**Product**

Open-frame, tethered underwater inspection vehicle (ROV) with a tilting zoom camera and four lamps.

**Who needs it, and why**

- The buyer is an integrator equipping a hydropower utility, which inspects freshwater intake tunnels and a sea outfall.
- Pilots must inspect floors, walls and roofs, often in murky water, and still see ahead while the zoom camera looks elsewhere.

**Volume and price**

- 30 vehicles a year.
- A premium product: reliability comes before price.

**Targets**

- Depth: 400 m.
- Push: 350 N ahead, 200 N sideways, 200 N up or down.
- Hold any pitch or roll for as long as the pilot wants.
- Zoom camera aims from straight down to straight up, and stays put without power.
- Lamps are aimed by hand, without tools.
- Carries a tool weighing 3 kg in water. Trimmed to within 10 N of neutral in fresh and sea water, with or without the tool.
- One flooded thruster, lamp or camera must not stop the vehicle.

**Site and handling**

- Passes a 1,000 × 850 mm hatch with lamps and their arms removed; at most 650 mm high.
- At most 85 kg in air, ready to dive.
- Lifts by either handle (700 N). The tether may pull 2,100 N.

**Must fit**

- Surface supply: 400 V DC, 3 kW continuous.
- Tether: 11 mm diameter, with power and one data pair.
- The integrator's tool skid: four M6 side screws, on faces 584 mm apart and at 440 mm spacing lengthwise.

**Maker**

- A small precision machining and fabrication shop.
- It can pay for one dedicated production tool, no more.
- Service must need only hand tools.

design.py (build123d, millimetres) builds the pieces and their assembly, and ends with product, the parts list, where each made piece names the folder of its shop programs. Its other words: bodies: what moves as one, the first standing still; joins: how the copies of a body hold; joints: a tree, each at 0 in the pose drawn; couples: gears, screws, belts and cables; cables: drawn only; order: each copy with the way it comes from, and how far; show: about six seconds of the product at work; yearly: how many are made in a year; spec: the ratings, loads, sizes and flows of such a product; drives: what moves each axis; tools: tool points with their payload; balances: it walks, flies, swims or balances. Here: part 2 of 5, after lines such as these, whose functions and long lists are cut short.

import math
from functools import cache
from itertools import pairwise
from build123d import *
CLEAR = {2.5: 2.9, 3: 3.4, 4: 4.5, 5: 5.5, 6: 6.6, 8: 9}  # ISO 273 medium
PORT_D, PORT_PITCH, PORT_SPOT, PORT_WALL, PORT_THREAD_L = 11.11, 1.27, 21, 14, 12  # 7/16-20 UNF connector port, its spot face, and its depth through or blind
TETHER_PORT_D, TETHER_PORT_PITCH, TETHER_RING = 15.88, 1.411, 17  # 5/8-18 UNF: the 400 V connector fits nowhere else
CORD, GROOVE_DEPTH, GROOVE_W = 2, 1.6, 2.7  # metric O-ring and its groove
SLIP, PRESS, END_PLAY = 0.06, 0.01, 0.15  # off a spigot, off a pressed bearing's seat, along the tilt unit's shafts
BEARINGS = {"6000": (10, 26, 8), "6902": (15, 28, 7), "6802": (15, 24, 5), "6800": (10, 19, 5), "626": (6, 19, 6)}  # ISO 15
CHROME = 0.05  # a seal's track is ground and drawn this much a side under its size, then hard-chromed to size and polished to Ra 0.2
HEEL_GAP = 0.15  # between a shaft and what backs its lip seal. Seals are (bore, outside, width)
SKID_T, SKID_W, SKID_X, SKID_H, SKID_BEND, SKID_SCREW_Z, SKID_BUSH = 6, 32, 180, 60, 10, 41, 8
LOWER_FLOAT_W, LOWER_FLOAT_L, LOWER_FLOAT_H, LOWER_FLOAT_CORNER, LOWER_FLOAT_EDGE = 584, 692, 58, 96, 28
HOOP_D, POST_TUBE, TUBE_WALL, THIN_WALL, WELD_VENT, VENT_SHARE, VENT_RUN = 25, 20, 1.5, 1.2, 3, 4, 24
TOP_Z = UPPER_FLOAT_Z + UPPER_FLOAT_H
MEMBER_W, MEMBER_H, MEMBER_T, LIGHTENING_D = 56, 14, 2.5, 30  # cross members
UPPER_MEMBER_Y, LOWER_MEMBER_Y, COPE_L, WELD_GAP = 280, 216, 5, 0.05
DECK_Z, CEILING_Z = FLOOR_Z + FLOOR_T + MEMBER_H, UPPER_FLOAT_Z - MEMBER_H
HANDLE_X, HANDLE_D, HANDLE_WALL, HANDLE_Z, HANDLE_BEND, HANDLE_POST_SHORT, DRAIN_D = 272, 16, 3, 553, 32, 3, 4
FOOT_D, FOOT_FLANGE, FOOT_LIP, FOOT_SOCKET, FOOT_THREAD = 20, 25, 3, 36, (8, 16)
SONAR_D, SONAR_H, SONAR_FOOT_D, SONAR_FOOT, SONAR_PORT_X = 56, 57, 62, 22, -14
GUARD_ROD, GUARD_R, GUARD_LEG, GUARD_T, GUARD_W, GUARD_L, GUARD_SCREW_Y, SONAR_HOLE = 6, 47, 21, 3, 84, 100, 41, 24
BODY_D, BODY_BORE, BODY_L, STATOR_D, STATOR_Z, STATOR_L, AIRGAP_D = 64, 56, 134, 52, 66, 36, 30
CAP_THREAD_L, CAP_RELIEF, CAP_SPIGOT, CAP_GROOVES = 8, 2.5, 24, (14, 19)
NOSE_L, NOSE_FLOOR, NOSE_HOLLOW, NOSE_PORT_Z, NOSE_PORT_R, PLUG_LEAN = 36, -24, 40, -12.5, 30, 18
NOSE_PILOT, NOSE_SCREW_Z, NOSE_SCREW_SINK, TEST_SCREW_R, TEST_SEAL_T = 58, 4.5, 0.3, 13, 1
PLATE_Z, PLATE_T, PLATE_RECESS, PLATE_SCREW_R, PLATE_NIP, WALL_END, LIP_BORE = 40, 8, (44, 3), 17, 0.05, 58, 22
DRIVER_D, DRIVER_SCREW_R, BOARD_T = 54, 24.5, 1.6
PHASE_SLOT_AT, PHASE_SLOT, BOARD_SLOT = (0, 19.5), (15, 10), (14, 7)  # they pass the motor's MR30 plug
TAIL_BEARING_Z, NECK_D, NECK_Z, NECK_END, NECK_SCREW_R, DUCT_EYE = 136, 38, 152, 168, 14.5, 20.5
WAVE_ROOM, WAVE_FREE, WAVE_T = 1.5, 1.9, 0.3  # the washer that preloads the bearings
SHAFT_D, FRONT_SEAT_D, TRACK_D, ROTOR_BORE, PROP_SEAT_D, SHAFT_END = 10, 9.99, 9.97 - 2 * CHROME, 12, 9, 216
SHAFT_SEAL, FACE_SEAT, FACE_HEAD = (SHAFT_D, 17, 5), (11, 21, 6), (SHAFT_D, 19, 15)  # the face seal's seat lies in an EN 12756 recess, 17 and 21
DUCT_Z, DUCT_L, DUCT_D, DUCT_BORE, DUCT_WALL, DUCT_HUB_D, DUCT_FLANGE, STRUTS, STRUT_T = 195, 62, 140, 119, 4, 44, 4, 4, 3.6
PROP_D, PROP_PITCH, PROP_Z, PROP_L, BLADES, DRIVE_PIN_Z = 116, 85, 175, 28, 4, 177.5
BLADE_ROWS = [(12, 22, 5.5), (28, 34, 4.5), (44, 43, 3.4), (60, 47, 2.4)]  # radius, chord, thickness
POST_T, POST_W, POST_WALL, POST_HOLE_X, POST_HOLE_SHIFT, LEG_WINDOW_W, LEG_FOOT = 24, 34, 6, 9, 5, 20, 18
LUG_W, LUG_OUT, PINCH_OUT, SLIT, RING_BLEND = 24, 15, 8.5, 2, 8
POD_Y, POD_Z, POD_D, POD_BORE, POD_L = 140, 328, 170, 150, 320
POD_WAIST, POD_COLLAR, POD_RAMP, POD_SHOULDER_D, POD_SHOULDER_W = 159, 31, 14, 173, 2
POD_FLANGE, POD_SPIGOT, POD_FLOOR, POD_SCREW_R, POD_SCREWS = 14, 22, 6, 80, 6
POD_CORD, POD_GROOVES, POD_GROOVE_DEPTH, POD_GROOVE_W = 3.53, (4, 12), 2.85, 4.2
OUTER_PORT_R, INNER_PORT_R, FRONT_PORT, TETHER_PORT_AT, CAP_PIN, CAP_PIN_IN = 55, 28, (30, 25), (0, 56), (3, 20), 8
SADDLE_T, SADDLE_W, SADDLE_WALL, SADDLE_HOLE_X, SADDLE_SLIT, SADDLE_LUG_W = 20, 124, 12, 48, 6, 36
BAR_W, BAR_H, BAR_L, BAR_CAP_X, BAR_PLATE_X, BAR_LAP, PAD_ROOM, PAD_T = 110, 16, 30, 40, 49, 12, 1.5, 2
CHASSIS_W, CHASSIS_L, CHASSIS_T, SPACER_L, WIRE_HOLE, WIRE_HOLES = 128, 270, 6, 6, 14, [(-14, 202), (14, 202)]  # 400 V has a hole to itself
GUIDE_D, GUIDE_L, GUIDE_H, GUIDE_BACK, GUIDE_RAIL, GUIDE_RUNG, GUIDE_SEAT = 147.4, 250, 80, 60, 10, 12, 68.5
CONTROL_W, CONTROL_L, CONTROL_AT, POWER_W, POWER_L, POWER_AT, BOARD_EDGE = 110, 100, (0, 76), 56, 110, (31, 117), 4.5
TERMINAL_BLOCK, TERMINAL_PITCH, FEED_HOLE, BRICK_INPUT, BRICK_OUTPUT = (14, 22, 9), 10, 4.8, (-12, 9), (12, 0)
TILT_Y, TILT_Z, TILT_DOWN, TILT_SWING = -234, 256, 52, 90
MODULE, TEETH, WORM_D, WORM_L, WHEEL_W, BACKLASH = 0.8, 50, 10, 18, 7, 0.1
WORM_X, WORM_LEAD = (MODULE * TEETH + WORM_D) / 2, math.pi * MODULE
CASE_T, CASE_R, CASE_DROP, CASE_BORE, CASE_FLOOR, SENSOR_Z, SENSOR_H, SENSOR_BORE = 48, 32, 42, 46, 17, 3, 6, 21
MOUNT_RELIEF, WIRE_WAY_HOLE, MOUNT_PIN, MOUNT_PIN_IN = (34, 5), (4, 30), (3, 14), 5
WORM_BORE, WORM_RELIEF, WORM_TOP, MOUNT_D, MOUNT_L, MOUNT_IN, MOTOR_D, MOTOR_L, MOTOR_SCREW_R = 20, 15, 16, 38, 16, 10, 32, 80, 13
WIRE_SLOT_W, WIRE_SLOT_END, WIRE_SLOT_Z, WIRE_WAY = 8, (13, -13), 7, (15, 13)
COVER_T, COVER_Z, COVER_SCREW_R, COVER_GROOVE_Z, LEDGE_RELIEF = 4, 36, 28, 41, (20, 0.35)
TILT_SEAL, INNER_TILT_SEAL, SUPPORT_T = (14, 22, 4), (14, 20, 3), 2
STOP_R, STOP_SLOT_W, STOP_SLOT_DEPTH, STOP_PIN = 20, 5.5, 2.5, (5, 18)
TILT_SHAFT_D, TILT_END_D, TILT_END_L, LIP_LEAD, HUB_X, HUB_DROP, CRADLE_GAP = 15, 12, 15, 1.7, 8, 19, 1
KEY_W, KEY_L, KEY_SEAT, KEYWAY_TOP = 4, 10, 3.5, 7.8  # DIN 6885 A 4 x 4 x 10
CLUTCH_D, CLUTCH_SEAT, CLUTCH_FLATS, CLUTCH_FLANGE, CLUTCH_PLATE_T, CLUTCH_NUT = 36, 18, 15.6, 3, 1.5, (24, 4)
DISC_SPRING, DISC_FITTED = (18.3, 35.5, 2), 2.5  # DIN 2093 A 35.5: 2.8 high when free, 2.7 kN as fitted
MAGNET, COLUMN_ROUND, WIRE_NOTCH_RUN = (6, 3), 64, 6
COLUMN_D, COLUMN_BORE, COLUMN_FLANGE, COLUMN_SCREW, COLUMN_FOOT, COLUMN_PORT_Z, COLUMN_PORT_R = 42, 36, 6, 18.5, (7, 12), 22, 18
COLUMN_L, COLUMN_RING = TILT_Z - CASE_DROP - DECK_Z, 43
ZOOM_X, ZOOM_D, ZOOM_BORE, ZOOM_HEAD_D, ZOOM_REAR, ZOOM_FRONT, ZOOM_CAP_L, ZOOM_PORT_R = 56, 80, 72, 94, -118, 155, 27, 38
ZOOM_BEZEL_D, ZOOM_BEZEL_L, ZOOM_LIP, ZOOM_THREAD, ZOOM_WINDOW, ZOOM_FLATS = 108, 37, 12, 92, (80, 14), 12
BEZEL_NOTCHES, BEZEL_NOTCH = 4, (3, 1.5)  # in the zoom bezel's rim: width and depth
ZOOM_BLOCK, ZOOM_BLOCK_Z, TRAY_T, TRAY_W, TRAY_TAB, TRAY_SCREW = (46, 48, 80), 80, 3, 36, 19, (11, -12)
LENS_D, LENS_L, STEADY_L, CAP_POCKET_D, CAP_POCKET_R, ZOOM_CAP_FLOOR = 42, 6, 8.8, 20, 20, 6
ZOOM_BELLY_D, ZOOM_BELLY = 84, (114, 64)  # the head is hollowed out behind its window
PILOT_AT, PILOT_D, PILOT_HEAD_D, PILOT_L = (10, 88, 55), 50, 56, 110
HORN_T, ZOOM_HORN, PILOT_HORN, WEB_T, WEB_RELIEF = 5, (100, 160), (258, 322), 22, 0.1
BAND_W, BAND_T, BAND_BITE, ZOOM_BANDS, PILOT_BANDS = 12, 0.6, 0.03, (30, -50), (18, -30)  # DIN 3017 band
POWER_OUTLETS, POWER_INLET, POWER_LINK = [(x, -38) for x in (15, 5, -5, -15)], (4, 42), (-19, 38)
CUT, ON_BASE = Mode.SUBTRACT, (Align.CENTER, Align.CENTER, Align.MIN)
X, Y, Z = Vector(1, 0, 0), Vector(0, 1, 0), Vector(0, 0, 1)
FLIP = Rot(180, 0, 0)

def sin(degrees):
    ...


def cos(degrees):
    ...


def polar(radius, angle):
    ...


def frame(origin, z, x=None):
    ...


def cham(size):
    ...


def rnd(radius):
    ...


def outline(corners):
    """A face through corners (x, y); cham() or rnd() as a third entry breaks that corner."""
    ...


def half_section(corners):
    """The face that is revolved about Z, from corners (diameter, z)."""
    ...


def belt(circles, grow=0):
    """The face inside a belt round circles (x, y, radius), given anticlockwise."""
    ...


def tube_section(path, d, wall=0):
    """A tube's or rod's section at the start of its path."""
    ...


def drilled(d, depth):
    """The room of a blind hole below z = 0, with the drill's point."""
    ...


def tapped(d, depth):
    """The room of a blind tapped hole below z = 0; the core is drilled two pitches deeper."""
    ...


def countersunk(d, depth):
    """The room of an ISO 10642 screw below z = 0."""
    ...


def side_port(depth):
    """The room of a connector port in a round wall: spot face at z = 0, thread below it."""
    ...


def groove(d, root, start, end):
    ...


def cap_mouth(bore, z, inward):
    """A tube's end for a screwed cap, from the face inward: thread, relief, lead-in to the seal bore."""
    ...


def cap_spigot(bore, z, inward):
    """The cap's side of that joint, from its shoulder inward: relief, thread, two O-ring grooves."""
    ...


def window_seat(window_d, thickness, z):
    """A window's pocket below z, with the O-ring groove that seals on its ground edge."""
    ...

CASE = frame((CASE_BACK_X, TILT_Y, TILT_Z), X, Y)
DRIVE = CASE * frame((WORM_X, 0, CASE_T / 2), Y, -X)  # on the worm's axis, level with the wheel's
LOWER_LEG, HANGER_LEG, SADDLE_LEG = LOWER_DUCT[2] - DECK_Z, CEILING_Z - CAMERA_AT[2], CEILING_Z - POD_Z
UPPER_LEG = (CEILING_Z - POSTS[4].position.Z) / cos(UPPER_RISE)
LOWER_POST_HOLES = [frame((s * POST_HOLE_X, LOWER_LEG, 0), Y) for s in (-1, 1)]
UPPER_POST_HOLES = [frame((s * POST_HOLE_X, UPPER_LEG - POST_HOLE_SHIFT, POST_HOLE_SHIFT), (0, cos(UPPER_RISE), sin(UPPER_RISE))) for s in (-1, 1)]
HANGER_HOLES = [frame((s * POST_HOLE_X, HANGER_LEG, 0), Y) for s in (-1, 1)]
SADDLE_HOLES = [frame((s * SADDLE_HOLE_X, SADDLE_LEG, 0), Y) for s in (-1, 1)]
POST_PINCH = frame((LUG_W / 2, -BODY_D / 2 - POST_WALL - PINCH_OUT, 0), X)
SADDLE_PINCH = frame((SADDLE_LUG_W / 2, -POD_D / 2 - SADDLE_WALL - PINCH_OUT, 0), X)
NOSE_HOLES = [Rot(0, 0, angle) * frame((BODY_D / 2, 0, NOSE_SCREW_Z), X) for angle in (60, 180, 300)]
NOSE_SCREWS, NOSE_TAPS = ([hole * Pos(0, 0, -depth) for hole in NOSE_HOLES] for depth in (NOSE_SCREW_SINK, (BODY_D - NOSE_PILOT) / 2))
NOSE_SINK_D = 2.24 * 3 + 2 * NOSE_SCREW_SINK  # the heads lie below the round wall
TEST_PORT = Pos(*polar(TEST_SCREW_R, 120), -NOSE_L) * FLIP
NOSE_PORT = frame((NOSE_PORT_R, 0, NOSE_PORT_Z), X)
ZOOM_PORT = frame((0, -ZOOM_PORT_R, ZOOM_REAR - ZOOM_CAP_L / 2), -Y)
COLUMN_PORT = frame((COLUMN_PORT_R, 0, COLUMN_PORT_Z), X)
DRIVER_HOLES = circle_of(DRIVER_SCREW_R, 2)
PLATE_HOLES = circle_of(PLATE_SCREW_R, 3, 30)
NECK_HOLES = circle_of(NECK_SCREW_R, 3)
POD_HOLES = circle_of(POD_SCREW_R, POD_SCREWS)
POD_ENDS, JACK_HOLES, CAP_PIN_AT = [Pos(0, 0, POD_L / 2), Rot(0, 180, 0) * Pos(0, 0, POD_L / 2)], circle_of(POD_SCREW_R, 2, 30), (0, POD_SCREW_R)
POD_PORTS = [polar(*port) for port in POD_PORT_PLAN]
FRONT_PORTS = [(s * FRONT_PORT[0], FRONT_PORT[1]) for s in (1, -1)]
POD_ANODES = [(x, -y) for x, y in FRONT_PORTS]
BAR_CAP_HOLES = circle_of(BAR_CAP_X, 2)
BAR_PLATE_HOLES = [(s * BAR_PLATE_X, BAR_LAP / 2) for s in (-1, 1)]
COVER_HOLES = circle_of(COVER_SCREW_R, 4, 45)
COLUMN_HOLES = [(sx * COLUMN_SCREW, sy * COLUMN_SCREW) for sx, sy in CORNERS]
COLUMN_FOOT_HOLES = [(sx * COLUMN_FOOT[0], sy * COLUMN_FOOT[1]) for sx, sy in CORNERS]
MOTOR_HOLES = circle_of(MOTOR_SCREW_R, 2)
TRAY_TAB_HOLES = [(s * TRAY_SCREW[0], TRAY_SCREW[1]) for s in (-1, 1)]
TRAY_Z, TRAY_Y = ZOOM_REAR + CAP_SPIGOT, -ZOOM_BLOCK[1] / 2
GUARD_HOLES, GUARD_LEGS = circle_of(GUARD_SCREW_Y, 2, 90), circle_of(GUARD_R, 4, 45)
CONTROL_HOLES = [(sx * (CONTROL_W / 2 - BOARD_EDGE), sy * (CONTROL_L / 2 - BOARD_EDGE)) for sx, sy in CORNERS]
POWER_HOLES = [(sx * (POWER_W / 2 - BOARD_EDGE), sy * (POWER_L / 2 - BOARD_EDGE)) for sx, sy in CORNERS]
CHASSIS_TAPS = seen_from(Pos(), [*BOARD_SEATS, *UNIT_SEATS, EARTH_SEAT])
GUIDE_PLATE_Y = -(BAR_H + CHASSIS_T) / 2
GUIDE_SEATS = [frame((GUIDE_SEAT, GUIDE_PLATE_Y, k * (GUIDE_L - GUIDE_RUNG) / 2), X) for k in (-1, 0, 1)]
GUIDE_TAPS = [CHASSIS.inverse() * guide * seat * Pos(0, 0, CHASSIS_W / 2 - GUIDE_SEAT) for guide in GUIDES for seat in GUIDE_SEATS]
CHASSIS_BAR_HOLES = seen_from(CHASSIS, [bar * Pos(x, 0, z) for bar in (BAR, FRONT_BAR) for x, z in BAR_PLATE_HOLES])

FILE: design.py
def make_skid():
    end, t = LOWER_FLOAT_L / 2, SKID_T
    side = outline([(-end - t, SKID_H), (-end - t, 0, rnd(SKID_BEND + t)), (end + t, 0, rnd(SKID_BEND + t)), (end + t, SKID_H),
                    (end, SKID_H), (end, t, rnd(SKID_BEND)), (-end, t, rnd(SKID_BEND)), (-end, SKID_H)])
    with BuildPart() as skid:
        extrude(Plane.XZ * side, SKID_W / 2, both=True)
        with Locations(frame((0, 0, SKID_SCREW_Z), X)):
            Hole((SKID_BUSH + 0.5) / 2)
    return skid.part


HANDLE_START = TOP_Z + FOOT_LIP - FOOT_SOCKET
HANDLE_PATH = [Vector(0, s * UPPER_MEMBER_Y, z) for s, z in ((-1, HANDLE_START), (-1, HANDLE_Z), (1, HANDLE_Z), (1, HANDLE_START))]


def make_handle():
    with BuildPart() as handle:
        with BuildLine() as path:
            FilletPolyline(*HANDLE_PATH, radius=HANDLE_BEND)
        sweep(tube_section(path.wire(), HANDLE_D, HANDLE_WALL), path.wire())
        with Locations((0, 0, HANDLE_Z)):
            Hole(DRAIN_D / 2, HANDLE_D)
    return handle.part


HANDLE_POST_DRAIN = frame((HANDLE_D / 2, 0, TOP_Z + FOOT_LIP + 2 * DRAIN_D), X)


def make_handle_post():
    """Halves the handle's span, and drains it."""
    with BuildPart() as post:
        with BuildSketch(Plane.XY.offset(HANDLE_START)):
            Circle(HANDLE_D / 2)
            Circle(HANDLE_D / 2 - TUBE_WALL, mode=CUT)
        extrude(amount=HANDLE_Z - HANDLE_POST_SHORT - HANDLE_START)
        with Locations(frame((0, 0, HANDLE_Z), Y)):
            Cylinder(HANDLE_D / 2, 2 * HANDLE_D, mode=CUT)
        with Locations(HANDLE_POST_DRAIN):
            Hole(DRAIN_D / 2, HANDLE_D / 2)
    return post.part


def make_handle_foot():
    """Stands on a cross member, passes through the float and holds it down by its flange."""
    lip = TOP_Z - CEILING_Z - MEMBER_T
    top, socket = lip + FOOT_LIP, HANDLE_D + 0.2
    with BuildPart() as foot:
        revolve(half_section([(0, 0), (FOOT_D, 0, cham(1)), (FOOT_D, lip), (FOOT_FLANGE, lip), (FOOT_FLANGE, top, cham(1)),
                              (socket, top, cham(0.5)), (socket, top - FOOT_SOCKET), (0, top - FOOT_SOCKET)]), Axis.Z)
        with Locations(FLIP):
            add(tapped(*FOOT_THREAD), mode=CUT)
    return foot.part


def make_guard_plate():
    """Holds the sonar down in the float by its shoulder."""
    with BuildPart() as plate:
        with BuildSketch():
            RectangleRounded(GUARD_W, GUARD_L, 8)
            Circle((SONAR_D + 1) / 2, mode=CUT)
            with Locations(*GUARD_HOLES):
                Circle(CLEAR[6] / 2, mode=CUT)
            with Locations(*GUARD_LEGS):
                Circle((GUARD_ROD + 0.2) / 2, mode=CUT)
        extrude(amount=GUARD_T)
    return plate.part


def guard_hoop(leg):
    with BuildPart() as hoop:
        with BuildLine(Plane.XZ) as path:
            Line((-GUARD_R, 0), (-GUARD_R, leg))
            ThreePointArc((-GUARD_R, leg), (0, leg + GUARD_R), (GUARD_R, leg))
            Line((GUARD_R, leg), (GUARD_R, 0))
        sweep(tube_section(path.wire(), GUARD_ROD), path.wire())
    return hoop.part


def make_inner_guard():
    return guard_hoop(GUARD_LEG)


def make_outer_guard():
    return guard_hoop(GUARD_LEG + GUARD_ROD)


# ---------------------------------------------------------------- slit clamps
def clamp_plan(bore, wall, leg_w, leg, lug_w):
    """A ring with a leg toward +y and a pinch lug toward -y."""
    outer = bore / 2 + wall
    with BuildSketch() as plan:
        Circle(outer)
        Rectangle(leg_w, leg, align=(Align.CENTER, Align.MIN))
        Rectangle(lug_w, outer + LUG_OUT, align=(Align.CENTER, Align.MAX))
        fillet([v for v in plan.vertices() if abs(math.hypot(v.X, v.Y) - outer) < 0.01 and abs(v.Y) > 1], RING_BLEND)
        fillet(plan.vertices().group_by(Axis.Y)[0], 1)
        Circle(bore / 2, mode=CUT)
    return plan.sketch


def leg_window(bore, wall, leg):
    """Lightens a long leg between its ring and its foot."""
    start, end = bore / 2 + wall + 2, leg - LEG_FOOT
    with BuildSketch() as window:
        with Locations((0, (start + end) / 2)):
            SlotOverall(end - start, LEG_WINDOW_W, rotation=90)
    return window.sketch


def slit_clamp(plan, thickness, slit, pinch, foot_holes, foot_thread, foot_plane=None, window=None):
    """The screw passes through the lug's near half and draws the far half across the slit."""
    lug_w = 2 * pinch.position.X
    with BuildPart() as clamp:
        extrude(plan, thickness / 2, both=True)
        if window:
            extrude(window, thickness, both=True, mode=CUT)
        if foot_plane:
            split(bisect_by=foot_plane, keep=Keep.BOTTOM)
        Box(slit, -2 * pinch.position.Y, 2 * thickness, align=(Align.CENTER, Align.MAX, Align.CENTER), mode=CUT)
        with Locations(pinch):
            Hole(3, lug_w)
            Hole(CLEAR[6] / 2, lug_w / 2)
        with Locations(*foot_holes):
            add(tapped(*foot_thread), mode=CUT)
    return clamp.part


POST_THREAD, SADDLE_THREAD = (6, 11), (8, 19)
LOWER_POST_PLAN = (BODY_D, POST_WALL, POST_W, LOWER_LEG, LUG_W)
UPPER_POST_PLAN = (BODY_D, POST_WALL, POST_W, UPPER_LEG + POST_T / 2 - 1, LUG_W)
HANGER_PLAN = (BODY_D, POST_WALL, POST_W, HANGER_LEG, LUG_W)
SADDLE_PLAN = (POD_D, SADDLE_WALL, SADDLE_W, SADDLE_LEG, SADDLE_LUG_W)


def make_lower_post():
    return slit_clamp(clamp_plan(*LOWER_POST_PLAN), POST_T, SLIT, POST_PINCH, LOWER_POST_HOLES, POST_THREAD, window=leg_window(BODY_D, POST_WALL, LOWER_LEG))


def make_upper_post():
    return slit_clamp(clamp_plan(*UPPER_POST_PLAN), POST_T, SLIT, POST_PINCH, UPPER_POST_HOLES, POST_THREAD, Plane(UPPER_POST_HOLES[0]))


def make_camera_hanger():
    return slit_clamp(clamp_plan(*HANGER_PLAN), POST_T, SLIT, POST_PINCH, HANGER_HOLES, POST_THREAD, window=leg_window(BODY_D, POST_WALL, HANGER_LEG))


def make_pod_saddle():
    return slit_clamp(clamp_plan(*SADDLE_PLAN), SADDLE_T, SADDLE_SLIT, SADDLE_PINCH, SADDLE_HOLES, SADDLE_THREAD)


# ---------------------------------------------------------------- thruster
PLATE_END, STATOR_END, TAIL_Z = PLATE_Z + PLATE_T, STATOR_Z + STATOR_L, BODY_L - CAP_SPIGOT
FRONT_BEARING_Z, WALL_Z, LIP_Z, PROP_END = PLATE_END, PLATE_END + PLATE_NIP, PLATE_END + BEARINGS["6000"][2], PROP_Z + PROP_L
PLATE_FLOOR, SHAFT_START = PLATE_Z + PLATE_RECESS[1], FRONT_BEARING_Z + 0.3
TRACK_START, TRACK_END, TAIL_BORE = TAIL_BEARING_Z + BEARINGS["6000"][2] + 1, PROP_Z - 1, SHAFT_D + 2 * HEEL_GAP
FACE_HEAD_Z = PROP_Z - FACE_HEAD[2]
FACE_SEAT_Z = FACE_HEAD_Z - FACE_SEAT[2]
SHAFT_SEAL_Z = FACE_SEAT_Z - SHAFT_SEAL[2] - 0.3
ANODE_THREAD, DRIVER_THREAD, NECK_THREAD, NOSE_THREAD, SHAFT_THREAD = (4, 8), (2.5, 5), (3, 7), (3, 6.2), (4, 10)


def phase_slot():
    with BuildSketch() as slot:
        with Locations(PHASE_SLOT_AT):
            SlotOverall(*PHASE_SLOT)
    return slot.sketch


def make_thruster_tube():
    """Its cross wall carries the front bearing against a lip. The stator goes in from the tail, and its plug through the wall's slot."""
    seat, pilot_end = BEARINGS["6000"][1], CAP_THREAD_L + 1
    with BuildPart() as tube:
        revolve(half_section([(BODY_D, BODY_L, cham(0.4)), (BODY_D, 0, cham(0.4)), (NOSE_PILOT, 0, cham(0.4)), (NOSE_PILOT, pilot_end), (BODY_BORE, pilot_end + 3),
                              (BODY_BORE, WALL_Z), (seat, WALL_Z, cham(0.5)), (seat, LIP_Z), (LIP_BORE, LIP_Z), (LIP_BORE, WALL_END), (STATOR_D - 2, WALL_END),
                              (STATOR_D - 2, STATOR_Z), (STATOR_D, STATOR_Z), (STATOR_D, TAIL_Z - 1, cham(0.5)), (BODY_BORE, TAIL_Z - 1),
                              *cap_mouth(BODY_BORE, BODY_L, -1)[::-1]]), Axis.Z)
        extrude(phase_slot(), WALL_END, dir=Z, mode=CUT)
        with Locations(*(Pos(x, y, WALL_Z) for x, y in PLATE_HOLES)):
            Hole(1.5, WALL_END - WALL_Z)
        with Locations(*NOSE_HOLES):
            CounterSinkHole(CLEAR[3] / 2, NOSE_SINK_D / 2, 4, 90)
    return tube.part


def make_nose_cap():
    """Pushed straight in, so that its lead isn't twisted; the sea presses it home, and three screws outside the O-rings keep it there on deck.
    The test port lets the air out meanwhile, and takes the vacuum test."""
    seat, pilot = BODY_BORE - SLIP, NOSE_PILOT - 0.2
    grooves = [corner for start in CAP_GROOVES for corner in groove(seat, BODY_BORE - 2 * GROOVE_DEPTH, start, start + GROOVE_W)]
    with BuildPart() as cap:
        revolve(half_section([(0, -NOSE_L), (BODY_D, -NOSE_L, rnd(12)), (BODY_D, 0, cham(0.4)), (pilot, 0), (pilot, CAP_THREAD_L, cham(0.5)), (seat, CAP_THREAD_L), *grooves,
                              (seat, CAP_SPIGOT, cham(0.8)), (47, CAP_SPIGOT), (47, CAP_THREAD_L + 2), (NOSE_HOLLOW, CAP_THREAD_L - 1), (NOSE_HOLLOW, NOSE_FLOOR), (0, NOSE_FLOOR)]), Axis.Z)
        with Locations(NOSE_PORT):
            add(side_port(16), mode=CUT)
        with Locations(Pos(0, 0, -NOSE_L) * FLIP):
            add(tapped(*ANODE_THREAD), mode=CUT)
        with Locations(TEST_PORT):
            Hole(2, NOSE_L + NOSE_FLOOR)
        with Locations(*NOSE_TAPS):
            add(tapped(*NOSE_THREAD), mode=CUT)
    return cap.part


def make_tail_cap():
    """A balanced face seal takes the sea's pressure, its seat on a shoulder of its own. Behind it a lip seal runs in grease
    without pressure; the cap backs its heel, so that it holds the sea if the faces leak."""
    _, seat, width = BEARINGS["6000"]
    floor = TAIL_BEARING_Z + width + WAVE_ROOM
    with BuildPart() as cap:
        revolve(half_section([(NECK_D, NECK_END, cham(0.6)), (NECK_D, NECK_Z), (DUCT_HUB_D, NECK_Z), (BODY_D, BODY_L + 4, rnd(4)),
                              (BODY_D, BODY_L, cham(0.4)), *cap_spigot(BODY_BORE, BODY_L, -1), (BODY_BORE - SLIP, TAIL_Z, cham(0.8)),
                              (46, TAIL_Z), (46, TAIL_BEARING_Z - 2), (seat, TAIL_BEARING_Z - 2, cham(0.6)), (seat, floor),
                              (TAIL_BORE, floor), (TAIL_BORE, SHAFT_SEAL_Z), (SHAFT_SEAL[1], SHAFT_SEAL_Z), (SHAFT_SEAL[1], FACE_SEAT_Z, cham(0.4)),
                              (FACE_SEAT[1], FACE_SEAT_Z), (FACE_SEAT[1], NECK_END, cham(0.6))]), Axis.Z)
        with Locations(*(Pos(x, y, NECK_END) for x, y in NECK_HOLES)):
            add(tapped(*NECK_THREAD), mode=CUT)
    return cap.part


def make_bearing_plate():
    """Clamps the front bearing's outer ring, which takes the thrust both ways. The driver board lies on its rim; heat paste fills the gap to the tube's wall."""
    d, recess = BODY_BORE - SLIP, PLATE_RECESS[0]
    with BuildPart() as plate:
        revolve(half_section([(d, PLATE_Z, cham(0.4)), (d, PLATE_END, cham(0.6)), (LIP_BORE, PLATE_END), (LIP_BORE, PLATE_FLOOR), (recess, PLATE_FLOOR), (recess, PLATE_Z)]), Axis.Z)
        extrude(phase_slot(), WALL_END, dir=Z, mode=CUT)
        with Locations(*(Pos(x, y, PLATE_FLOOR) * FLIP for x, y in PLATE_HOLES)):
            add(countersunk(3, PLATE_T), mode=CUT)
        with Locations(*(Pos(x, y, PLATE_Z) * FLIP for x, y in DRIVER_HOLES)):
            add(tapped(*DRIVER_THREAD), mode=CUT)
    return plate.part


def shaft_blank(stock=0):
    """The lathe leaves stock for grinding on the bearings' seats and the seals' track."""
    front, tail, track = (d + stock for d in (FRONT_SEAT_D, SHAFT_D, TRACK_D))
    return half_section([(0, SHAFT_START), (front, SHAFT_START, cham(0.5)), (front, LIP_Z), (ROTOR_BORE, LIP_Z, cham(0.3)),
                         (ROTOR_BORE, STATOR_END + 1), (14, STATOR_END + 1), (14, TAIL_BEARING_Z, cham(0.3)), (tail, TAIL_BEARING_Z), (tail, TRACK_START - 0.5),
                         (track, TRACK_START), (track, TRACK_END),
                         (PROP_SEAT_D, TRACK_END + LIP_LEAD), (PROP_SEAT_D, PROP_END - 3, cham(0.5)), (6.2, PROP_END - 3), (6.2, PROP_END), (8, PROP_END),
                         (8, SHAFT_END, cham(0.9)), (0, SHAFT_END)])


def make_thruster_shaft():
    """A screw in its nose clamps the front bearing's inner ring. The seals' track is hard-chromed, and runs on under the tail of the face seal's bellows.
    The tail bearing passes the track untouched, and the seals pass the pin hole in the propeller's thinner seat."""
    with BuildPart() as shaft:
        revolve(shaft_blank(), Axis.Z)
        with Locations(Pos(0, 0, SHAFT_START) * FLIP):
            add(tapped(*SHAFT_THREAD), mode=CUT)
        with Locations(frame((0, 0, DRIVE_PIN_Z), X)):
            Hole(1.5, SHAFT_D)
    return shaft.part


DUCT_INLET, DUCT_PARTING = DUCT_Z - DUCT_L / 2, NECK_END + DUCT_FLANGE


def make_duct():
    """A bell-mouthed nozzle on four struts, moulded along z; its hub sits on the tail cap's neck and shrouds the face seal."""
    inlet, outlet, flange, throat = DUCT_INLET, DUCT_Z + DUCT_L / 2, DUCT_PARTING, DUCT_BORE + 2 * DUCT_WALL
    with BuildPart() as strut:
        extrude(Plane.YZ * outline([(-STRUT_T / 2, flange), (0.5 - STRUT_T / 2, NECK_Z), (STRUT_T / 2 - 0.5, NECK_Z), (STRUT_T / 2, flange)]), DUCT_D / 2, dir=X)
        side = [(DUCT_HUB_D - 2, NECK_Z + 4), (DUCT_D - 7, inlet + 0.6), (throat - 2, flange - 2), (throat - 2, flange), (DUCT_HUB_D - 2, flange)]
        revolve(Rot(0, 0, 180) * half_section(side), Axis.Z, mode=Mode.INTERSECT)
    with BuildPart() as duct:
        revolve(half_section([(DUCT_D, inlet), (DUCT_D - 0.05, inlet + 1.8, rnd(1)), (throat, inlet + 7, rnd(5)), (throat - 1.4, outlet, rnd(0.8)),
                              (DUCT_BORE + 2, outlet, rnd(0.8)), (DUCT_BORE, inlet + 4.5, rnd(7)), (DUCT_D - 9, inlet)]), Axis.Z)
        revolve(half_section([(NECK_D + 0.6, NECK_Z + 0.3, cham(0.6)), (DUCT_HUB_D, NECK_Z + 0.3), (DUCT_HUB_D + 0.8, flange),
                              (DUCT_EYE, flange), (DUCT_EYE, NECK_END), (NECK_D + 0.25, NECK_END)]), Axis.Z)
        with PolarLocations(0, STRUTS, 45):
            add(strut.part)
        with Locations(*(Pos(x, y, flange) for x, y in NECK_HOLES)):
            add(countersunk(3, DUCT_FLANGE), mode=CUT)
    return duct.part


def propeller(hand):
    """Four wide-tipped blades of even pitch and symmetric section, which push alike both ways."""
    middle, bore = PROP_Z + 15, PROP_SEAT_D + 0.3
    sections = [Face(Wire.make_ellipse(chord / 2, thickness / 2, Plane((r, 0, middle), (0, 2 * math.pi * r, hand * PROP_PITCH), X)))
                for r, chord, thickness in BLADE_ROWS]
    with BuildPart() as blade:
        loft(sections)
        with Locations((0, 0, middle)):
            Cylinder(PROP_D / 2, 2 * PROP_L, rotation=(0, 0, 180), mode=Mode.INTERSECT)
    with BuildPart() as prop:
        revolve(half_section([(bore, PROP_Z, cham(0.5)), (DUCT_HUB_D - 2, PROP_Z, cham(0.6)), (DUCT_HUB_D - 10, PROP_END, rnd(3)), (bore, PROP_END)]), Axis.Z, mode=Mode.ADD)
        with PolarLocations(0, BLADES, 45):
            add(blade.part)
        with Locations((0, 0, PROP_Z)):
            Box(21, 3.2, 2 * (DRIVE_PIN_Z + 1.5 - PROP_Z), mode=CUT)
    return prop.part


def make_right_propeller():
    return propeller(1)


def make_left_propeller():
    return propeller(-1)


def make_driver_board():
    with BuildPart() as board:
        with BuildSketch():
            Circle(DRIVER_D / 2)
            with Locations(*DRIVER_HOLES):
                Circle(2.7 / 2, mode=CUT)
            with Locations((PHASE_SLOT_AT[0], -PHASE_SLOT_AT[1])):
                SlotOverall(*BOARD_SLOT, mode=CUT)
        extrude(amount=BOARD_T)
    return board.part


# ---------------------------------------------------------------- electronics pod
POD_THREAD, BAR_THREAD, GUIDE_THREAD = (4, 13), (5, 11), (3, 9)


def make_pod_tube():
    """A pin in each end marks its top, and lets the cap go on one way only. A shoulder inboard of each saddle holds the pod lengthwise."""
    end, land, shoulder = POD_L / 2, POD_L / 2 - POD_SPIGOT - 3, POD_L / 2 - POD_COLLAR
    aft = [(POD_WAIST, shoulder - POD_SHOULDER_W - POD_RAMP), (POD_SHOULDER_D, shoulder - POD_SHOULDER_W), (POD_SHOULDER_D, shoulder, cham(0.3)), (POD_D, shoulder),
           (POD_D, end, cham(0.8)), (POD_BORE + 1.6, end), (POD_BORE, end - 2.5), (POD_BORE, land), (POD_BORE - 2, land - 1)]
    with BuildPart() as tube:
        revolve(half_section([*aft, *((d, -z, *rest) for d, z, *rest in aft[::-1])]), Axis.Z)
        with Locations(*(face * Pos(h) for face in POD_ENDS for h in POD_HOLES)):
            add(tapped(*POD_THREAD), mode=CUT)
        with Locations(*(face * Pos(CAP_PIN_AT) for face in POD_ENDS)):
            add(drilled(CAP_PIN[0], CAP_PIN_IN + 1), mode=CUT)
    return tube.part


def pod_cap(ports, bar_holes=(), anodes=(), tether=()):
    """z = 0 lies on the tube's end. Two radial O-rings; H8/f7 in the bore. The screws' seats are left bare, so that they earth tube and caps.
    Two of its screws, turned into the tapped holes of the flange, jack it off the tube."""
    seat, root = POD_BORE - 0.08, POD_BORE - 2 * POD_GROOVE_DEPTH
    grooves = [corner for start in POD_GROOVES for corner in groove(seat, root, -start, -start - POD_GROOVE_W)]
    with BuildPart() as cap:
        revolve(half_section([(0, POD_FLANGE), (POD_D, POD_FLANGE, cham(0.8)), (POD_D, 0, cham(0.5)), (seat, 0), *grooves,
                              (seat, -POD_SPIGOT, cham(1)), (134, -POD_SPIGOT, cham(0.5)), (134, -POD_FLOOR), (0, -POD_FLOOR)]), Axis.Z)
        with Locations(*POD_HOLES):
            Hole(CLEAR[4] / 2, POD_SPIGOT)
        with Locations(*JACK_HOLES):
            Hole(2, POD_SPIGOT)
        with Locations(CAP_PIN_AT):
            Hole(CLEAR[3] / 2, POD_SPIGOT)
        for d, places in ((PORT_D, ports), (TETHER_PORT_D, tether)):
            for spot in places:
                with Locations(spot):
                    Hole(d / 2, POD_SPIGOT)
        for x, y in bar_holes:
            with Locations(Pos(x, y, -POD_FLOOR) * FLIP):
                add(tapped(*BAR_THREAD), mode=CUT)
        for x, y in anodes:
            with Locations((x, y, POD_FLANGE)):
                add(tapped(*ANODE_THREAD), mode=CUT)
    return cap.part


def make_connector_cap():
    return pod_cap(POD_PORTS, BAR_CAP_HOLES, tether=[TETHER_PORT_AT])


def make_front_cap():
    return pod_cap(FRONT_PORTS, anodes=POD_ANODES)


def make_chassis_bar():
    """Leads the chassis' heat to a wet cap: one is screwed to the connector cap, the other presses a gap pad on the front cap."""
    with BuildPart() as bar:
        Box(BAR_W, BAR_H, BAR_L, align=ON_BASE)
        with Locations(*BAR_CAP_HOLES):
            Hole(CLEAR[5] / 2, BAR_L)
        with Locations(*(frame((x, 0, z), Y) for x, z in BAR_PLATE_HOLES)):
            Hole(2.5, BAR_H)
    return bar.part


def make_chassis():
    with BuildPart() as chassis:
        with BuildSketch():
            RectangleRounded(CHASSIS_W, CHASSIS_L, 4, align=(Align.CENTER, Align.MIN))
            with Locations(*CHASSIS_BAR_HOLES):
                Circle(CLEAR[5] / 2, mode=CUT)
            with Locations(*CHASSIS_TAPS):
                Circle(1.5, mode=CUT)
            with Locations(*WIRE_HOLES):
                Circle(WIRE_HOLE / 2, mode=CUT)
        extrude(amount=CHASSIS_T)
        with Locations(*GUIDE_TAPS):
            add(tapped(*GUIDE_THREAD), mode=CUT)
    return chassis.part

def make_chassis_guide():
    """Two rails on three rungs. They stand proud of the boards, and carry the chassis in the tube's bore while it slides."""
    half, window = GUIDE_L / 2, (GUIDE_L - 3 * GUIDE_RUNG) / 2
    with BuildPart() as guide:
        revolve(half_section([(0, -half), (GUIDE_D, -half, cham(1.5)), (GUIDE_D, half, cham(1.5)), (0, half)]), Axis.Z)
        with Locations((GUIDE_BACK, 0, 0)):
            Box(GUIDE_D, GUIDE_H, GUIDE_L, align=(Align.MIN, Align.CENTER, Align.CENTER), mode=Mode.INTERSECT)
        with BuildSketch(Plane.YZ):
            with GridLocations(0, window + GUIDE_RUNG, 1, 2):
                RectangleRounded(GUIDE_H - 2 * GUIDE_RAIL, window, 6)
        extrude(amount=GUIDE_D, mode=CUT)
        with Locations((0, GUIDE_PLATE_Y, 0)):
            Box(CHASSIS_W, CHASSIS_T + 0.4, GUIDE_L, mode=CUT)
        with Locations(*GUIDE_SEATS):
            Hole(CLEAR[3] / 2, GUIDE_RUNG)
            Cylinder(3.2, GUIDE_RUNG, align=ON_BASE, mode=CUT)
    return guide.part


def oblong_board(width, length, holes):
    with BuildPart() as board:
        with BuildSketch():
            Rectangle(width, length)
            with Locations(*holes):
                Circle(3.2 / 2, mode=CUT)
        extrude(amount=BOARD_T)
    return board.part


def make_control_board():
    return oblong_board(CONTROL_W, CONTROL_L, CONTROL_HOLES)


def make_power_board():
    with BuildPart() as board:
        add(oblong_board(POWER_W, POWER_L, POWER_HOLES))
        with Locations(POWER_INLET), GridLocations(TERMINAL_PITCH, 0, 2, 1):
            Hole(FEED_HOLE / 2)
    return board.part


# ---------------------------------------------------------------- tilt unit
WHEEL_Z, INNER_BEARING_Z = (CASE_T - WHEEL_W) / 2, CASE_FLOOR - BEARINGS["6902"][2]
COVER_TOP, TILT_SHAFT_Z, CLUTCH_PLATE_Z = CASE_T + COVER_T, INNER_BEARING_Z, WHEEL_Z + WHEEL_W
DISC_Z, TILT_SEAL_Z, TILT_HEEL_BORE = CLUTCH_PLATE_Z + CLUTCH_PLATE_T, COVER_TOP - TILT_SEAL[2], TILT_SEAL[0] + 2 * HEEL_GAP
SUPPORT_Z, CLUTCH_FLATS_Z = TILT_SEAL_Z - SUPPORT_T, CLUTCH_PLATE_Z - 0.5
INNER_TILT_SEAL_Z = SUPPORT_Z - INNER_TILT_SEAL[2]
TILT_TRACK_D, TILT_TRACK = TILT_SEAL[0] - 2 * CHROME, (COVER_Z + BEARINGS["6802"][2], COVER_TOP + CRADLE_GAP - LIP_LEAD)
CASE_UNDERSIDE = frame((WORM_X, -CASE_DROP, CASE_T / 2), -Y, X)
COVER_THREAD, FLANGE_THREAD, COLUMN_THREAD = (3, 8), (4, 11), (5, 11)
MOUNT_TOP, WIRE_NOTCH_W = MOUNT_IN - CASE_DROP, 5
WORM_ROOT, WORM_TIP = WORM_D - 2.5 * MODULE, WORM_D + 2 * MODULE
WORM_END, TANG_W, TANG_L = MOUNT_TOP - 12, 4, 6
WORM_JOURNALS = (BEARINGS["6800"][0] + PRESS, WORM_END, MOUNT_TOP), (BEARINGS["626"][0], WORM_TOP, WORM_TOP + BEARINGS["626"][2] + 0.5)  # across, from, to
MOUNT_PIN_AT, KEY = (0, -MOTOR_SCREW_R), frame((0, KEY_SEAT, COVER_TOP + HUB_X), Y, Z)
MOUNT_PIN_HOLE = (MOUNT_PIN[0] + 0.3, MOUNT_IN + MOUNT_PIN[1] - MOUNT_PIN_IN + 1)  # in the case, from its underside
MOUNT_PIN_SEAT = CASE.inverse() * DRIVE * Pos(*MOUNT_PIN_AT, -CASE_DROP) * FLIP
WIRE_NOTCH_ANGLE = math.degrees(math.atan2(WIRE_WAY[1] - CASE_T / 2, WORM_X - WIRE_WAY[0]))


def case_plan():
    back = WORM_X + CASE_T / 2
    return outline([(-CASE_R, -CASE_DROP, rnd(20)), (back, -CASE_DROP), (back, CASE_R, rnd(24)), (-CASE_R, CASE_R, rnd(20))])


def make_tilt_case():
    _, top_seat, top_width = BEARINGS["626"]
    top, relief = CASE_DROP + WORM_TOP, -MOUNT_IN - MOUNT_RELIEF[1]
    with BuildPart() as case:
        extrude(case_plan(), CASE_T)
        revolve(half_section([(0, CASE_T), (CASE_BORE + 1.6, CASE_T), (CASE_BORE, CASE_T - 0.8), (CASE_BORE, CASE_FLOOR), (BEARINGS["6902"][1], CASE_FLOOR),
                              (BEARINGS["6902"][1], INNER_BEARING_Z), (SENSOR_BORE, INNER_BEARING_Z), (SENSOR_BORE, SENSOR_Z), (0, SENSOR_Z)]), Axis.Z, mode=CUT)
        with BuildSketch(Plane.XY.offset(WIRE_SLOT_Z)):
            SlotCenterPoint((WIRE_SLOT_END[0] / 2, WIRE_SLOT_END[1] / 2), WIRE_SLOT_END, WIRE_SLOT_W)
        extrude(amount=CASE_FLOOR - WIRE_SLOT_Z, mode=CUT)
        worm_room = half_section([(0, 0), (MOUNT_D + 1, 0), (MOUNT_D, -0.5), (MOUNT_D, -MOUNT_IN), (MOUNT_RELIEF[0], -MOUNT_IN), (MOUNT_RELIEF[0], relief), (WORM_BORE, relief),
                                  (WORM_BORE, -top), (top_seat - PRESS, -top), (top_seat - PRESS, -top - top_width), (WORM_RELIEF, -top - top_width),
                                  (WORM_RELIEF, -top - top_width - 2), (0, -top - top_width - 2)])
        with Locations(CASE_UNDERSIDE):
            add(Solid.revolve(worm_room, 360, Axis.Z), mode=CUT)
            with Locations(*COLUMN_HOLES):
                add(tapped(*FLANGE_THREAD), mode=CUT)
        with Locations(frame((WIRE_WAY[0], -CASE_DROP, WIRE_WAY[1]), -Y)):
            add(drilled(*WIRE_WAY_HOLE), mode=CUT)
        with Locations(MOUNT_PIN_SEAT):
            add(drilled(*MOUNT_PIN_HOLE), mode=CUT)
        with Locations(*(Pos(x, y, CASE_T) for x, y in COVER_HOLES)):
            add(tapped(*COVER_THREAD), mode=CUT)
    return case.part


def stop_slot():
    """The cradle's pin runs in it; its ends are the hard stops."""
    with BuildSketch() as slot:
        with BuildLine():
            arc = CenterArc((0, 0), STOP_R, 90 - TILT_SWING, 2 * TILT_SWING, mode=Mode.PRIVATE)
        SlotArc(arc, STOP_SLOT_W)
    return slot.sketch


def make_tilt_cover():
    """Its ledge backs the inner seal; a shoulder carries the ring that backs the outer one, so that neither seal loads the other."""
    _, seat, width = BEARINGS["6802"]
    spigot, floor, (relief_d, relief) = CASE_BORE - SLIP, COVER_Z + width + END_PLAY, LEDGE_RELIEF
    with BuildPart() as cover:
        revolve(half_section([(2 * CASE_R, COVER_TOP, cham(0.3)), (2 * CASE_R, CASE_T), (spigot, CASE_T),
                              *groove(spigot, CASE_BORE - 2 * GROOVE_DEPTH, COVER_GROOVE_Z + GROOVE_W, COVER_GROOVE_Z), (spigot, COVER_Z, cham(0.8)),
                              (seat, COVER_Z, cham(0.4)), (seat, floor), (relief_d, floor), (relief_d, floor + relief), (TILT_HEEL_BORE, floor + relief),
                              (TILT_HEEL_BORE, INNER_TILT_SEAL_Z), (INNER_TILT_SEAL[1], INNER_TILT_SEAL_Z), (INNER_TILT_SEAL[1], SUPPORT_Z, cham(0.3)),
                              (TILT_SEAL[1], SUPPORT_Z), (TILT_SEAL[1], COVER_TOP, cham(0.5))]), Axis.Z)
        extrude(Pos(0, 0, COVER_TOP) * stop_slot(), STOP_SLOT_DEPTH, dir=-Z, mode=CUT)
        with Locations(*(Pos(x, y, COVER_TOP) for x, y in COVER_HOLES)):
            add(countersunk(3, COVER_T), mode=CUT)
    return cover.part


def make_support_ring():
    """Backs the outer tilt seal's heel."""
    d = TILT_SEAL[1] - SLIP
    with BuildPart() as support:
        revolve(half_section([(TILT_HEEL_BORE, 0), (d, 0, cham(0.2)), (d, SUPPORT_T), (TILT_HEEL_BORE, SUPPORT_T)]), Axis.Z)
    return support.part


def tilt_shaft_blank(stock=0):
    """The lathe leaves stock for grinding on the seals' track."""
    d, track, (start, stop), end = TILT_SHAFT_D, TILT_TRACK_D + stock, TILT_TRACK, COVER_TOP + TILT_END_L
    pocket, floor, flange = MAGNET[0] + 0.1, TILT_SHAFT_Z + MAGNET[1], WHEEL_Z - CLUTCH_FLANGE
    return half_section([(0, floor), (pocket, floor), (pocket, TILT_SHAFT_Z), (d, TILT_SHAFT_Z, cham(0.5)), (d, CASE_FLOOR), (CLUTCH_SEAT, CASE_FLOOR), (CLUTCH_SEAT, flange),
                         (CLUTCH_D, flange, cham(0.3)), (CLUTCH_D, WHEEL_Z, cham(0.3)), (CLUTCH_SEAT, WHEEL_Z), (CLUTCH_SEAT, COVER_Z, cham(0.6)), (d, COVER_Z),
                         (d, start - 0.5), (track, start), (track, stop), (TILT_END_D, stop + LIP_LEAD), (TILT_END_D, end, cham(0.8)), (0, end)])


def make_tilt_shaft():
    """Steps down from the clutch to the bearing's seat, the seals' track and the keyed end: the bearing passes the track untouched,
    and the lips pass the keyway. The track is hard-chromed."""
    with BuildPart() as shaft:
        revolve(tilt_shaft_blank(), Axis.Z)
        with Locations(*((0, s * (CLUTCH_FLATS + CLUTCH_SEAT) / 2, CLUTCH_FLATS_Z) for s in (-1, 1))):
            Box(CLUTCH_SEAT, CLUTCH_SEAT, COVER_Z - WHEEL_Z, align=ON_BASE, mode=CUT)
        with BuildSketch(Plane(KEY)):
            SlotOverall(KEY_L, KEY_W)
        extrude(amount=KEY_W, mode=CUT)
    return shaft.part


def clutch_plate_eye():
    with BuildSketch() as eye:
        Circle((CLUTCH_SEAT + 0.2) / 2)
        Rectangle(CLUTCH_D, CLUTCH_FLATS + 0.2, mode=Mode.INTERSECT)
    return eye.sketch


def make_clutch_plate():
    """Turns with the shaft's flats. The disc spring squeezes the wheel between it and the shaft's flange,
    and the nut is set so that a knock on the head slips them at 9 N m; the angle sensor reads the shaft, and stays true."""
    with BuildPart() as plate:
        with BuildSketch():
            Circle(CLUTCH_D / 2)
            add(clutch_plate_eye(), mode=CUT)
        extrude(amount=CLUTCH_PLATE_T)
    return plate.part


def make_clutch_spring():
    """Drawn as fitted, 0.3 under its free height."""
    bore, outside, t = DISC_SPRING
    with BuildPart() as spring:
        revolve(half_section([(outside, 0), (outside, t), (bore + 2, DISC_FITTED), (bore, DISC_FITTED), (bore, DISC_FITTED - t), (outside - 2, 0)]), Axis.Z)
    return spring.part


def tooth_gap(z):
    """The gap on +x that the worm's 20 degree thread rolls out, z off the wheel's middle plane."""
    pitch_r, rise, flare = MODULE * TEETH / 2, WORM_LEAD / (2 * math.pi), sin(20) / cos(20)
    root, tip = math.sqrt((WORM_D / 2 + 1.25 * MODULE) ** 2 - z * z), WORM_D / 2 - 1.6 * MODULE

    def flank(side, reach):
        r, x = math.hypot(reach, z), WORM_X - reach
        y = side * ((WORM_LEAD / 2 + BACKLASH) / 2 + (WORM_D / 2 - r) * flare) + rise * math.atan2(z, reach)
        touch = (pitch_r - x) / (side * flare * reach / r + rise * z / r ** 2)
        return Vector(x, touch, z).rotate(Axis.Z, math.degrees((y - touch) / pitch_r))

    up, down = ([flank(side, reach) for reach in (tip, (tip + root) / 2, root)[::side]] for side in (-1, 1))
    return Wire([Edge.make_three_point_arc(*up), Edge.make_line(up[-1], down[0]), Edge.make_three_point_arc(*down), Edge.make_line(down[-1], up[0])])


def make_worm_wheel():
    """Throated: its teeth wrap the worm and touch it along lines, with 250 MPa at 5 N m and 330 where the clutch slips."""
    middle, bore, outside = Pos(0, 0, CASE_T / 2), CLUTCH_SEAT + 0.03, MODULE * (TEETH + 3)
    gap = middle * Solid.make_loft([tooth_gap(k * (WHEEL_W + 0.2) / 6) for k in range(-3, 4)])
    throat = middle * Solid.make_torus(WORM_X, WORM_D / 2 - MODULE)
    with BuildPart() as wheel:
        revolve(half_section([(bore, WHEEL_Z, cham(0.4)), (outside, WHEEL_Z), (outside, CLUTCH_PLATE_Z), (bore, CLUTCH_PLATE_Z, cham(0.4))]), Axis.Z)
        add(throat, mode=CUT)
        with PolarLocations(0, TEETH, 180 / TEETH):
            add(gap, mode=CUT)
    return wheel.part


def worm_blank(stock=0):
    """The lathe leaves stock for grinding on both journals."""
    (seat, *_), (journal, _, top) = ((d + stock, start, end) for d, start, end in WORM_JOURNALS)
    neck, half = WORM_ROOT - 0.2, WORM_L / 2
    return half_section([(0, WORM_END), (seat, WORM_END, cham(0.5 + stock / 2)), (seat, MOUNT_TOP), (12.6, MOUNT_TOP), (12.6, MOUNT_TOP + 2), (neck, MOUNT_TOP + 5),
                         (neck, -half), (WORM_TIP, -half), (WORM_TIP, half), (neck, half), (neck, WORM_TOP), (journal, WORM_TOP),
                         (journal, top, cham(0.4 + stock / 2)), (0, top)])


WORM_GAP = WORM_LEAD / 2 - 2.5 * MODULE * sin(20) / cos(20)  # the groove's width at its root


def make_worm():
    """Single start, right-handed, its thread hardened and polished, its journals ground. At a lead angle of 4.6 degrees it locks itself."""
    flare, turns = 2.5 * MODULE * sin(20) / cos(20), math.ceil(WORM_L / 2 / WORM_LEAD) + 1
    tip = WORM_ROOT + 5 * MODULE
    section = half_section([(WORM_ROOT, -WORM_GAP / 2), (tip, -WORM_GAP / 2 - flare), (tip, WORM_GAP / 2 + flare), (WORM_ROOT, WORM_GAP / 2)])
    one_turn = Solid.sweep(section, Wire([Edge.make_helix(WORM_LEAD, WORM_LEAD, WORM_D / 2)]), is_frenet=True)
    with BuildPart() as worm:
        revolve(Rot(0, 0, 90) * worm_blank(), Axis.Z)
        for k in range(-turns, turns):
            add(Pos(0, 0, k * WORM_LEAD) * one_turn, mode=CUT)
        with Locations((0, 0, WORM_END)):
            Box(12, TANG_W + 0.1, 2 * TANG_L, mode=CUT)
    return worm.part


def wire_notch():
    with BuildSketch() as notch:
        with Locations(polar(MOUNT_D / 2, WIRE_NOTCH_ANGLE)):
            SlotCenterToCenter(WIRE_NOTCH_RUN, WIRE_NOTCH_W, rotation=WIRE_NOTCH_ANGLE)
    return notch.sketch


def make_motor_mount():
    """Carries the gearmotor and the worm's lower bearing, and centres the column on the case; a pin takes the motor's torque."""
    _, seat, width = BEARINGS["6800"]
    d = MOUNT_D - SLIP
    with BuildPart() as mount:
        revolve(half_section([(16, 0, cham(0.3)), (d, 0, cham(0.5)), (d, MOUNT_L, cham(0.5)), (seat, MOUNT_L, cham(0.3)),
                              (seat, MOUNT_L - width), (16, MOUNT_L - width)]), Axis.Z)
        with Locations(*MOTOR_HOLES):
            Hole(CLEAR[3] / 2, MOUNT_L)
        with Locations((*MOUNT_PIN_AT, MOUNT_L)):
            add(drilled(MOUNT_PIN[0], MOUNT_PIN_IN + 1), mode=CUT)
        extrude(wire_notch(), MOUNT_L, dir=Z, mode=CUT)
    return mount.part


def column_blank():
    flange, seat = COLUMN_L - COLUMN_FLANGE, COLUMN_L - MOUNT_L + MOUNT_IN - END_PLAY
    return half_section([(0, 0), (COLUMN_D, 0, cham(0.5)), (COLUMN_D, flange), (COLUMN_ROUND, flange), (COLUMN_ROUND, COLUMN_L), (MOUNT_D, COLUMN_L, cham(0.3)), (MOUNT_D, seat),
                         (COLUMN_BORE, seat), (COLUMN_BORE, COLUMN_PORT_Z + 14), (16, COLUMN_PORT_Z + 14), (16, COLUMN_PORT_Z - 7), (0, COLUMN_PORT_Z - 7)])


def make_tilt_column():
    """Stands on the front cross member and is the gearmotor's pressure can."""
    with BuildPart() as column:
        revolve(column_blank(), Axis.Z)
        Box(CASE_T, CASE_T, 2 * COLUMN_L, mode=Mode.INTERSECT)
        revolve(half_section([(COLUMN_RING + s * GROOVE_W, COLUMN_L - t * GROOVE_DEPTH) for s, t in ((-1, 0), (1, 0), (1, 1), (-1, 1))]), Axis.Z, mode=CUT)
        with Locations(*(Pos(x, y, COLUMN_L) for x, y in COLUMN_HOLES)):
            Hole(CLEAR[4] / 2, COLUMN_FLANGE)
        with Locations(*(Pos(h) * FLIP for h in COLUMN_FOOT_HOLES)):
            add(tapped(*COLUMN_THREAD), mode=CUT)
        with Locations(COLUMN_PORT):
            add(side_port(COLUMN_PORT_R), mode=CUT)
    return column.part


def horn(centre, d, angles):
    """The curved seat on which a camera lies, and round which its band clamps are drawn."""
    with BuildSketch() as seat:
        with BuildLine():
            arc = CenterArc(centre, (d + HORN_T) / 2, angles[0], angles[1] - angles[0], mode=Mode.PRIVATE)
        SlotArc(arc, HORN_T)
    return seat.sketch


CRADLE_SCREW, STOP_PIN_HOLE = Pos(HUB_X, 6 - HUB_DROP, WEB_T / 2), frame((CRADLE_GAP, STOP_R, 0), -X)
STOP_PIN_DEPTH = STOP_PIN[1] - STOP_SLOT_DEPTH
CAMERA_SEATS = [((ZOOM_X, 0), ZOOM_D, ZOOM_HORN), (PILOT_AT[:2], PILOT_D, PILOT_HORN)]
HORN_SPANS = [(min(bands) - BAND_W / 2 - 0.5, max(bands) + BAND_W / 2 + 0.5) for bands in (ZOOM_BANDS, PILOT_BANDS)]


def cradle_web():
    """Spans from the hub to the ends of both horns. It ends a little inside them, so that the cameras lie on the horns alone."""
    r = HORN_T / 2 - WEB_RELIEF
    zoom_ends, pilot_ends = ([Vector(centre) + Vector(polar((d + HORN_T) / 2, a)) for a in angles] for centre, d, angles in CAMERA_SEATS)
    corners = [(CRADLE_GAP + r, r - HUB_DROP), (ZOOM_X / 2, r - HUB_DROP), tuple(zoom_ends[0])[:2], tuple(pilot_ends[1])[:2], (CRADLE_GAP + r, pilot_ends[0].Y)]
    with BuildSketch() as web:
        add(belt([(x, y, r) for x, y in corners]))
        for centre, d, _ in CAMERA_SEATS:
            with Locations(centre):
                Circle(d / 2 + WEB_RELIEF, mode=CUT)
    return web.sketch


def make_cradle():
    """Its slit hub is clamped on the tilt shaft, and keyed to it."""
    with BuildPart() as cradle:
        extrude(cradle_web(), WEB_T / 2, both=True)
        for seat, (start, end) in zip(CAMERA_SEATS, HORN_SPANS):
            extrude(Pos(0, 0, start) * horn(*seat), end - start, dir=Z)
        with Locations(frame((0, 0, 0), X)):
            Hole(TILT_END_D / 2, ZOOM_X / 2)
        Box(ZOOM_X, KEYWAY_TOP, KEY_W, align=(Align.CENTER, Align.MIN, Align.CENTER), mode=CUT)
        Box(ZOOM_X, HUB_DROP, SLIT, align=(Align.CENTER, Align.MAX, Align.CENTER), mode=CUT)
        with Locations(CRADLE_SCREW):
            Hole(2.5, WEB_T)
            Hole(CLEAR[5] / 2, WEB_T / 2)
        with Locations(STOP_PIN_HOLE):
            add(drilled(STOP_PIN[0], STOP_PIN_DEPTH), mode=CUT)
    return cradle.part


# ---------------------------------------------------------------- cameras and lamps
ZOOM_GLASS_Z = ZOOM_FRONT - ZOOM_LIP  # the window's outer face
ZOOM_THREAD_Z = (ZOOM_GLASS_Z - 15, ZOOM_GLASS_Z - 0.3)
TRAY_THREAD, MODULE_THREAD = (3, 7), (2.5, 5)
ZOOM_CAP_POCKETS, ZOOM_POCKET_Z = [polar(CAP_POCKET_R, angle) for angle in (20, 90, 160)], ZOOM_REAR - ZOOM_CAP_L + ZOOM_CAP_FLOOR
STEADY_Z = ZOOM_BLOCK_Z + ZOOM_BLOCK[2] / 2


def zoom_housing_blank():
    start, end = ZOOM_THREAD_Z
    return half_section([(ZOOM_D, ZOOM_REAR, cham(0.4)), (ZOOM_D, 40, rnd(4)), (ZOOM_HEAD_D, 62, rnd(12)), (ZOOM_HEAD_D, start - 3),
                         (ZOOM_THREAD - 1.6, start - 3), (ZOOM_THREAD - 1.6, start), (ZOOM_THREAD, start), (ZOOM_THREAD, end, cham(0.7)),
                         *window_seat(*ZOOM_WINDOW, ZOOM_GLASS_Z), (ZOOM_BORE, ZOOM_GLASS_Z - ZOOM_WINDOW[1], cham(0.5)), *cap_mouth(ZOOM_BORE, ZOOM_REAR, 1)[::-1]])


def make_zoom_housing():
    """Polished and clear-anodised aluminium, like to like with its cap and bezel."""
    with BuildPart() as housing:
        revolve(zoom_housing_blank(), Axis.Z)
        revolve(half_section(groove(ZOOM_BORE, ZOOM_BELLY_D, *ZOOM_BELLY)), Axis.Z, mode=CUT)
    return housing.part


def zoom_bezel_blank():
    rear, relief, (start, _) = ZOOM_FRONT - ZOOM_BEZEL_L, ZOOM_GLASS_Z - 3, ZOOM_THREAD_Z
    return half_section([(ZOOM_BEZEL_D, ZOOM_FRONT, rnd(2)), (ZOOM_BEZEL_D, rear + 8), (ZOOM_BEZEL_D - 6, rear + 5), (ZOOM_BEZEL_D - 6, rear, cham(1)),
                         (ZOOM_HEAD_D + 0.4, rear), (ZOOM_HEAD_D + 0.4, start - 2), (ZOOM_THREAD, start - 2), (ZOOM_THREAD, relief), (ZOOM_THREAD + 0.4, relief),
                         (ZOOM_THREAD + 0.4, ZOOM_GLASS_Z), (66, ZOOM_GLASS_Z), (66, ZOOM_GLASS_Z + 2), (92, ZOOM_FRONT)])


def zoom_bezel_flats():
    with BuildSketch() as flats:
        RegularPolygon(ZOOM_BEZEL_D / 2 - 1.2, ZOOM_FLATS, major_radius=False)
    return flats.sketch


def make_zoom_bezel():
    with BuildPart() as bezel:
        revolve(zoom_bezel_blank(), Axis.Z)
        extrude(zoom_bezel_flats(), 2 * ZOOM_FRONT, mode=Mode.INTERSECT)
        with Locations((0, 0, ZOOM_FRONT)), PolarLocations(ZOOM_BEZEL_D / 2, BEZEL_NOTCHES, 180 / BEZEL_NOTCHES):
            Box(2 * ZOOM_LIP, BEZEL_NOTCH[0], 2 * BEZEL_NOTCH[1], mode=CUT)
    return bezel.part


def make_zoom_cap():
    end = ZOOM_REAR - ZOOM_CAP_L
    with BuildPart() as cap:
        revolve(half_section([(0, end), (ZOOM_D, end, rnd(2)), (ZOOM_D, ZOOM_REAR, cham(0.4)), *cap_spigot(ZOOM_BORE, ZOOM_REAR, 1),
                              (ZOOM_BORE - SLIP, TRAY_Z, cham(0.8)), (16, TRAY_Z, cham(0.5)), (16, ZOOM_POCKET_Z), (0, ZOOM_POCKET_Z)]), Axis.Z)
        with Locations(*(Pos(x, y, TRAY_Z) for x, y in ZOOM_CAP_POCKETS)):
            Hole(CAP_POCKET_D / 2, TRAY_Z - ZOOM_POCKET_Z)
        with Locations(ZOOM_PORT):
            add(side_port(PORT_WALL), mode=CUT)
            Hole((PORT_D - PORT_PITCH) / 2, ZOOM_PORT_R)
        with Locations(*(Pos(x, y, TRAY_Z) for x, y in TRAY_TAB_HOLES)):
            add(tapped(*TRAY_THREAD), mode=CUT)
    return cap.part


TRAY_END = ZOOM_BLOCK_Z + ZOOM_BLOCK[2] / 2 - 5
